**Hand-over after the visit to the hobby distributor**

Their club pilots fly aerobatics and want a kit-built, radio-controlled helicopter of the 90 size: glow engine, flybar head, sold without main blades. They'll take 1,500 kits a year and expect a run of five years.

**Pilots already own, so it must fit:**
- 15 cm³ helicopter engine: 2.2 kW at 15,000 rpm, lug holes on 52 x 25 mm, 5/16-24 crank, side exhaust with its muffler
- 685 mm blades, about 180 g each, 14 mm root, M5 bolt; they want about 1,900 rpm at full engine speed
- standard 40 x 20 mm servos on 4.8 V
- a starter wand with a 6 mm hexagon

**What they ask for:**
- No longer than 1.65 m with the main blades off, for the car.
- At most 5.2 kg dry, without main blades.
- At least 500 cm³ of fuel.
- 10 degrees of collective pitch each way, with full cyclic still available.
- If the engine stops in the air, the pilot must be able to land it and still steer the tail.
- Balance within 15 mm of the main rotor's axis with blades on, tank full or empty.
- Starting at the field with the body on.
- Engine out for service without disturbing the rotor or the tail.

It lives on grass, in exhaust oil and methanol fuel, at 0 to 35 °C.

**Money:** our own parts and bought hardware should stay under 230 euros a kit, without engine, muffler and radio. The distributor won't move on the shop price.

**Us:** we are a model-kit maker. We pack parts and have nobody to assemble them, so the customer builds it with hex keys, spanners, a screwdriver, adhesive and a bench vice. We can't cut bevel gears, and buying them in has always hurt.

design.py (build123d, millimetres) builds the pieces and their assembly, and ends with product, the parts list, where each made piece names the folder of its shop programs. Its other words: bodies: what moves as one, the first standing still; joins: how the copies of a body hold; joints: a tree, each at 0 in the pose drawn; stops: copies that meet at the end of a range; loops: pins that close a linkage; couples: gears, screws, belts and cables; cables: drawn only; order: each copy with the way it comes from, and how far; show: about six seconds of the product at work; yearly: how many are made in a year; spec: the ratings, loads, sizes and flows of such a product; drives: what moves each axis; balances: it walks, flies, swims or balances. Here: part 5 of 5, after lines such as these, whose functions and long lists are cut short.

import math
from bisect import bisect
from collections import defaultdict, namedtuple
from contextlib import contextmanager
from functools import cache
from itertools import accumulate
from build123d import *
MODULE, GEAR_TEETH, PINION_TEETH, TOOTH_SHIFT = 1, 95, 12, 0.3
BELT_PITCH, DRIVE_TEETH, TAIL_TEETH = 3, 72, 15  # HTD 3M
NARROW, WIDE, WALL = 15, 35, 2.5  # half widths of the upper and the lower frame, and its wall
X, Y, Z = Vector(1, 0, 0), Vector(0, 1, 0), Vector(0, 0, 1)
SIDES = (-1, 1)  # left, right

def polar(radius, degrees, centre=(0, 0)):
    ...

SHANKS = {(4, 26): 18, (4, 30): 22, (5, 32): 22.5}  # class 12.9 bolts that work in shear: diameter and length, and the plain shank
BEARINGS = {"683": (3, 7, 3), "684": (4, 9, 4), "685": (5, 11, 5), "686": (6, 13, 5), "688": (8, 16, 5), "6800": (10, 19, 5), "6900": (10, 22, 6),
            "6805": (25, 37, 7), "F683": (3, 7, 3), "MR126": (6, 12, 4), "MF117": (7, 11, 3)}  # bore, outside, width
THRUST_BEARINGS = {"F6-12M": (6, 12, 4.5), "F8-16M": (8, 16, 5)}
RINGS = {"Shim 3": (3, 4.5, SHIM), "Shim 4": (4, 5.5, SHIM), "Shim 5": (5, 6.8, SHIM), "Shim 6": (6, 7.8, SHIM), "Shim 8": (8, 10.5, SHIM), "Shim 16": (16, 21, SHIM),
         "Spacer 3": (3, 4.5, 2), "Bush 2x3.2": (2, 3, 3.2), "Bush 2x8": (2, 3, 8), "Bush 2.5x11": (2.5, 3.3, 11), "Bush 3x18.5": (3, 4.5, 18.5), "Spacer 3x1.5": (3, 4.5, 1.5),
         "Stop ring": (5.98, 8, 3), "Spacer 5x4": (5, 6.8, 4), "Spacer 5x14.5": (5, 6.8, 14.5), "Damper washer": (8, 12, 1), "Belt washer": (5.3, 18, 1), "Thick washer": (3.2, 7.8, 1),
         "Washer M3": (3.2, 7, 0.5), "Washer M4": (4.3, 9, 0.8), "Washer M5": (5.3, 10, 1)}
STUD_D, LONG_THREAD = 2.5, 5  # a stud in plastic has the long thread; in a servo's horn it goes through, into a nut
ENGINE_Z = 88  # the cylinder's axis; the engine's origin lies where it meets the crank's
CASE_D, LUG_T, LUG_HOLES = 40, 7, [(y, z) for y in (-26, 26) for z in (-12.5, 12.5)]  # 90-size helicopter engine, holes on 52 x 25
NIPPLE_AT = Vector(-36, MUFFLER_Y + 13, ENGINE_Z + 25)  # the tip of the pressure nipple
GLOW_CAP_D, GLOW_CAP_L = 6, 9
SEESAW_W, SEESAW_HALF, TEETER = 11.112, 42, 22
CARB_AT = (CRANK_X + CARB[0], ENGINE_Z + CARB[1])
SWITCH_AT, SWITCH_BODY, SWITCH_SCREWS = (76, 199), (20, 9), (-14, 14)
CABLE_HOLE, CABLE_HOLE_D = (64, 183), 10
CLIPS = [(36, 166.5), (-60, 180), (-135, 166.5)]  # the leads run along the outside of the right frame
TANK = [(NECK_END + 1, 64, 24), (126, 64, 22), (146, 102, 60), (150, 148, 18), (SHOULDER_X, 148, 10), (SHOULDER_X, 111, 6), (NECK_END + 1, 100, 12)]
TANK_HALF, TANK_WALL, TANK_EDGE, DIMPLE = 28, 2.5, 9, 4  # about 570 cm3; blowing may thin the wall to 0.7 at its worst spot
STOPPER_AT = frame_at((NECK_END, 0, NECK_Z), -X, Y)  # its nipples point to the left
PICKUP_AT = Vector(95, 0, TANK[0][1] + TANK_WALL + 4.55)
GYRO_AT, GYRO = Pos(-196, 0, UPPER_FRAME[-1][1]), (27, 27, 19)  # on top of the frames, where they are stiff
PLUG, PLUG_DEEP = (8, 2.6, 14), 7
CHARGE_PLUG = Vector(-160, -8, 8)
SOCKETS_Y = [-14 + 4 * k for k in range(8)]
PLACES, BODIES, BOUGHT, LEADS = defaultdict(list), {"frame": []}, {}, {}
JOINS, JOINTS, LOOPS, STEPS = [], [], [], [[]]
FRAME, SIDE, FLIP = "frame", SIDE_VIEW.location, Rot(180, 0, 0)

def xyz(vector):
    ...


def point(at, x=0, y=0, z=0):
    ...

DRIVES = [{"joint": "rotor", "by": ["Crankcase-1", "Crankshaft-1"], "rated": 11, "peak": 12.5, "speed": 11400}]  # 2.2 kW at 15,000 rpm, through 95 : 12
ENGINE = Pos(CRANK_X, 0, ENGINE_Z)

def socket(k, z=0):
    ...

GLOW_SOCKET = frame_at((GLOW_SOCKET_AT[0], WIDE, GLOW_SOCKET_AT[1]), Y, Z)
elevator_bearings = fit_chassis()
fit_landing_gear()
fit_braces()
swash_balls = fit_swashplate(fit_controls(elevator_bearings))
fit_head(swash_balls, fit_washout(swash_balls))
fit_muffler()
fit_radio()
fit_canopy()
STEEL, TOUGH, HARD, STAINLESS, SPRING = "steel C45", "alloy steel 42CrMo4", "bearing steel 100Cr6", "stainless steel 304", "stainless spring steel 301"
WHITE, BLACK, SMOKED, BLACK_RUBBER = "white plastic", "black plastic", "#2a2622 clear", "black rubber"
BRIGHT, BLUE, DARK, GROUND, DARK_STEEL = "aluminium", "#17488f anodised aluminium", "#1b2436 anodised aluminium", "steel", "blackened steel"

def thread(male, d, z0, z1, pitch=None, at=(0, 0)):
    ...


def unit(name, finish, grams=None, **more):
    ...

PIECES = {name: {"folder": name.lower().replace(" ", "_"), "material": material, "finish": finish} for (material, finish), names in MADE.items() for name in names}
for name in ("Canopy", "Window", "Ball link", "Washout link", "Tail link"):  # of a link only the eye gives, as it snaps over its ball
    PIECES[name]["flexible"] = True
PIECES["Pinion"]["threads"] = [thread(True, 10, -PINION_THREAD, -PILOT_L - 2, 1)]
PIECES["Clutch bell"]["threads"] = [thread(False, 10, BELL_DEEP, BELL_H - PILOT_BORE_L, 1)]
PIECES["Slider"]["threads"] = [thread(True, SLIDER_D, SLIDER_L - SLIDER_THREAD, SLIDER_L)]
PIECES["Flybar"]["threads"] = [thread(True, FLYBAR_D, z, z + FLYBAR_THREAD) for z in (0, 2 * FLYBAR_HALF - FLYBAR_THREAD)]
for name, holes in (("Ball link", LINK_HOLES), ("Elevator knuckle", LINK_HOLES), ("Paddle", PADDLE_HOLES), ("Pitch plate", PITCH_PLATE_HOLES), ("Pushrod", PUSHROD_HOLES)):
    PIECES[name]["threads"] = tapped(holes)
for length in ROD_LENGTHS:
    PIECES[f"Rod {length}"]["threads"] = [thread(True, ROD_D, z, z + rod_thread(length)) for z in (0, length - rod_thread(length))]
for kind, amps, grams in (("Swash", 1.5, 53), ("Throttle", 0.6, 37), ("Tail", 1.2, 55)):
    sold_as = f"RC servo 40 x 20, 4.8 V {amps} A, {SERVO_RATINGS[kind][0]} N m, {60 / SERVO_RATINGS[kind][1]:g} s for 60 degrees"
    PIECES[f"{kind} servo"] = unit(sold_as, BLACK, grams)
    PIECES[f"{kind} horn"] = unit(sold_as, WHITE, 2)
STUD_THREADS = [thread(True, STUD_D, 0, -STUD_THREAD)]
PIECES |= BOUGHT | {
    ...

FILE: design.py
    "Ball stud": unit("linkage ball 5 mm with M2.5 stud", GROUND, material="stainless steel 304", threads=STUD_THREADS),
    "Long stud": unit("linkage ball 5 mm with long M2.5 stud", GROUND, material="stainless steel 304", threads=[thread(True, STUD_D, 0, -LONG_THREAD)]),
    "Guide stud": unit("linkage ball 5 mm with M2.5 stud and guide pin", GROUND, material="stainless steel 304", threads=STUD_THREADS),
    "Spring pin": unit("slotted spring pin ISO 8752 2 x 10, heavy duty, 2.82 kN", "oiled spring steel", 0.15, material="spring steel", flexible=True),
    "Yoke pin": unit("slotted spring pin ISO 8752 4 x 20, heavy duty, 11.2 kN", "oiled spring steel", 1.2, material="spring steel", flexible=True),
    "Nut M2.5": {"bought": "ISO4032 M2.5"},
    **{f"Shank bolt M{d}x{length}": unit(f"socket bolt M{d}x{length}, class 12.9, with {shank} mm of plain shank", DARK_STEEL, material=TOUGH, threads=[thread(True, d, -shank, -length)])
       for (d, length), shank in SHANKS.items()},
    "Swash ball": unit("spherical plain bearing GE10 with a sliding bore", GROUND, 7),
    "Swash race": unit("spherical plain bearing GE10 with a sliding bore", GROUND, 5),
    "Freewheel": unit("one-way roller clutch with two needle bearings HFL1626, 16 x 22 x 26, 20.5 N m", GROUND, 24),
    "Starter one-way bearing": unit("one-way roller clutch HF0612, 6 x 10 x 12", GROUND, 3),
    **{f"Thrust {size} {part}": unit(f"thrust ball bearing {size}", GROUND) for size in THRUST_BEARINGS for part in ("washer", "race")},
    **{f"Bearing {size} {part}": {"bought": f"BEARING {size}"} if size[0] == "6" else unit(f"ball bearing {size}, {' x '.join(map(str, sizes))}", GROUND)
       for size, sizes in BEARINGS.items() for part in ("inner", "outer")},
    **{name: {"bought": f"ISO7089 {name.split()[1]}"} if name.startswith("Washer") else unit(f"steel ring {' x '.join(map(str, sizes))}", GROUND) for name, sizes in RINGS.items()},
}


def cable(d, finish, leaves, points, arrives):
    """A lead or hose through points on the frame, with the way that it leaves the first and reaches the last."""
    points = [Vector(p) for p in points]
    ways = [leaves, *((b - a).normalized() + (c - b).normalized() for a, b, c in zip(points, points[1:], points[2:])), arrives]
    return {"d": d, "finish": finish, "through": [[FRAME, xyz(p), xyz(Vector(way).normalized())] for p, way in zip(points, ways)]}


def to_socket(k, z):
    """The last points of a lead that comes from aft at height z and drops into its plug."""
    plug = socket(k, PLUG[2])
    return [(plug.X + 9, plug.Y * 0.5, z), (plug.X, plug.Y, z - 8), plug]


def along_frame(k):
    """The run of one of five leads through the clips on the right frame, from aft forward over its bulge."""
    rear, middle, front = ([(x + dx, WIDE + 2.1, z) for dx in (5.5, 0, -5.5)] for x, z in CLIPS)
    run = [*rear, (22, WIDE + 4.5, rear[0][2] + 2), (-16, WIDE + 2.1, middle[0][2] - 2), *middle, (-106, WIDE + 2.1, middle[0][2] - 3), *front]
    return [(x, y, z + 1.7 * (2 - k)) for x, y, z in run]


def from_switch(k):
    """From the switch out through the grommet, on through the clips, and down round the frame's front."""
    x, z = polar(1.3, 45 + 90 * k, CABLE_HOLE)
    return [(70 + 3 * k, WIDE - 12, SWITCH_AT[1]), (67 + 2 * k, 17, 193), (x, 23, z), (x, 30, z), (x, WIDE + 1.5, z), (56, WIDE + 7, 177 - 1.7 * k), *along_frame(k), (-156 + 2 * k, WIDE + 2.5, 152)]


# Supply: one rail of 4.8 V from the 4600 mAh pack, 1.5 A in flight and 6.4 A for a moment if all five servos stall; pack, switch, receiver sockets 7 and 8.
# The pack is charged through the switch when that is off. As in all such models it has no fuse: a blown one would drop the helicopter.
# Receiver sockets: 1 left, 2 right and 3 elevator swash servo, 4 throttle servo, 5 rudder and 6 gain to the gyro; the gyro drives the tail servo.
# Each servo holds its own driver and potentiometer; its lead carries plus, minus and the pulse, 1.5 A at most. The wires of a lead are drawn as one cable
# The glow plug is heated for starting only, with 4 A from a hand-held 1.5 V driver on the socket on the right frame; the canopy stays on. The crankcase is its return.
# There is no stop button: the throttle servo shuts the carburettor
LEAD_D, HOSE_D, RED, HOSE = 1.5, 4.5, "red plastic", "#d8d2c8 silicone"
GYRO_Z, GYRO_FRONT = LEADS["Gyro"].Z, GYRO_AT.position.X - GYRO[0] / 2
NIPPLES, INNER_TUBES = ([point(STOPPER_AT, x, -side * 3.5, z) for side in SIDES] for x, z in ((-11, 5), (0, -14)))  # the lower one, the upper one
CABLES = [
    cable(LEAD_D, BLACK, X, [LEADS["left"], (-151, 2, 201), (-153, -7, 190), (-170, -9, 187), (-215, -6, 184), *to_socket(0, 179)], -Z),
    cable(LEAD_D, BLACK, X, [LEADS["right"], (-94, -7.7, 217), (-104, -7, 203), (-145, -9, 185), (-170, -9, 182), (-215, -5, 179), *to_socket(1, 174)], -Z),
    cable(LEAD_D, BLACK, X, [LEADS["elevator"], (-153, -4, 177), (-162, -9, 175), (-215, -4, 173), *to_socket(2, 169)], -Z),
    cable(LEAD_D, BLACK, X, [LEADS["throttle"], (-156, -4, 155), (-165, -9, 160), (-213, -4, 165), *to_socket(3, 164)], -Z),
    *(cable(LEAD_D, BLACK, -X, [(GYRO_FRONT, SOCKETS_Y[k], GYRO_Z), (-230, SOCKETS_Y[k], GYRO_Z - 5), (-237, SOCKETS_Y[k], 200), socket(k, PLUG[2])], -Z) for k in (4, 5)),
    cable(LEAD_D, BLACK, -X, [LEADS["tail"], (140, 40, 183), (85, 40, 173), (60, 40, 169), *along_frame(4), (-149, 39.5, 168), (-153, 38, 190), (-160, 26, 218), (-167, 14, GYRO_Z - 1), LEADS["Gyro"]], -X),
    *(cable(LEAD_D, RED, -Y, from_switch(k) + onward, arrives) for k, (onward, arrives) in enumerate((
        ([(-164, 33, 134), (-195, 33, 134), (-212, 33, 147), (-229, 22, 158), socket(6, PLUG[2])], -Z),
        ([(-162, 33, 131), (-195, 33, 131), (-215, 33, 144), (-231, 24, 154), socket(7, PLUG[2])], -Z),
        ([(-160, 36, 128), (-195, 36, 128), (-216, 36, 141), (-245, 30, 156), (-272, 12, 156), LEADS["Battery"]], -X),
        ([(-155, 38, 120), (-158, 20, 85), (-152, 0, 62), (-152, -3, 52), (-158, -7, 38), CHARGE_PLUG + Z * PLUG[2]], -Z)))),
    # the glow socket's live lead to the plug's cap, and its return to a screw of the crankcase
    cable(LEAD_D, RED, -X, [point(GLOW_SOCKET, 0, -3.5, 3), (-147, 39, 89), (-155, 32, ENGINE_Z), (-155, 9, ENGINE_Z), (-149, 1, ENGINE_Z), point(PLACES["Glow cap"][0], z=GLOW_CAP_L)], X),
    cable(LEAD_D, BLACK, X, [point(GLOW_SOCKET, 0, 3.5, 3), (-95, 36, 92), (-76, 31, 98), point(ENGINE, -LUG_T - 4, *LUG_HOLES[-1])], X),
    # fuel from the pickup through the stopper to the carburettor, and muffler pressure through the stopper and a bent brass riser to the tank's roof
    cable(HOSE_D, HOSE, -X, [PICKUP_AT, (62, 0, 82), (30, 0, 112), INNER_TUBES[0]], -X),
    cable(HOSE_D, HOSE, -Y, [NIPPLES[0], (-24, -19, 121), (-33, -23, 122), (-50, -22, 126), (CARB_AT[0] + 13, -21, CARB_AT[1])], -X),
    cable(HOSE_D, HOSE, Z, [NIPPLE_AT, (-37, -44, 126), (-35, -35, 133), (-27, -26, 132), (-22, -18, 128.5), NIPPLES[1]], Y),
    cable(3, "brass", X, [INNER_TUBES[1], (10, 0, 134), (17, 0, TANK[3][1] - TANK_WALL - 1.5)], X + Z * 3),
]

product = {
    "name": "90-size glow helicopter",
    "yearly": 1500,
    "pieces": PIECES,
    "bodies": BODIES,
    "joins": JOINS,
    "joints": JOINTS,
    "loops": LOOPS,
    "drives": DRIVES,
    "couples": [
        {"follows": "gear", "drive": "rotor", "ratio": 1, "between": ["Freewheel-1", "Sleeve-1"], "friction": True},
        {"follows": "bell", "drive": "gear", "ratio": GEAR_TEETH / PINION_TEETH, "between": ["Pinion-1", "Main gear-1"]},
        {"follows": "crank", "drive": "bell", "ratio": 1, "between": ["Clutch-1", "Clutch liner-1"], "friction": True},
        {"follows": "tail rotor", "drive": "rotor", "ratio": DRIVE_TEETH / TAIL_TEETH, "between": ["Tail pulley-1", "Drive pulley-1"], "belt": "Belt-1"},
    ],
    "stops": [{"joint": "teeter", "at": side * TEETER, "between": ["Seesaw-1", "Centre hub-1"]} for side in SIDES],
    "cables": CABLES,
    "order": STEPS[0],
    "balances": True,  # it flies, once its main blades are on
    "show": [{"move": dict(zip(("rotor", "throttle servo", "left servo", "right servo", "elevator servo", "tail servo", "teeter"), values)), "seconds": 1.3, "steady": True}
             for values in ((216, 20, -26, -26, -26, 15, 0), (432, 38, 26, 26, 26, -34, 0), (648, 25, 22, -22, 0, 22, 10), (864, 25, -13, -13, 26, -15, -10), (1080, 0, 0, 0, 0, 0, 0))],
    "spec": {"grams": 4310, "size": [1487, 206, 444], "volts": 4.8, "hot": {"Muffler-1": 150, "Cylinder head-1": 120}},  # mass and heat are estimates; dry, and without main blades
}
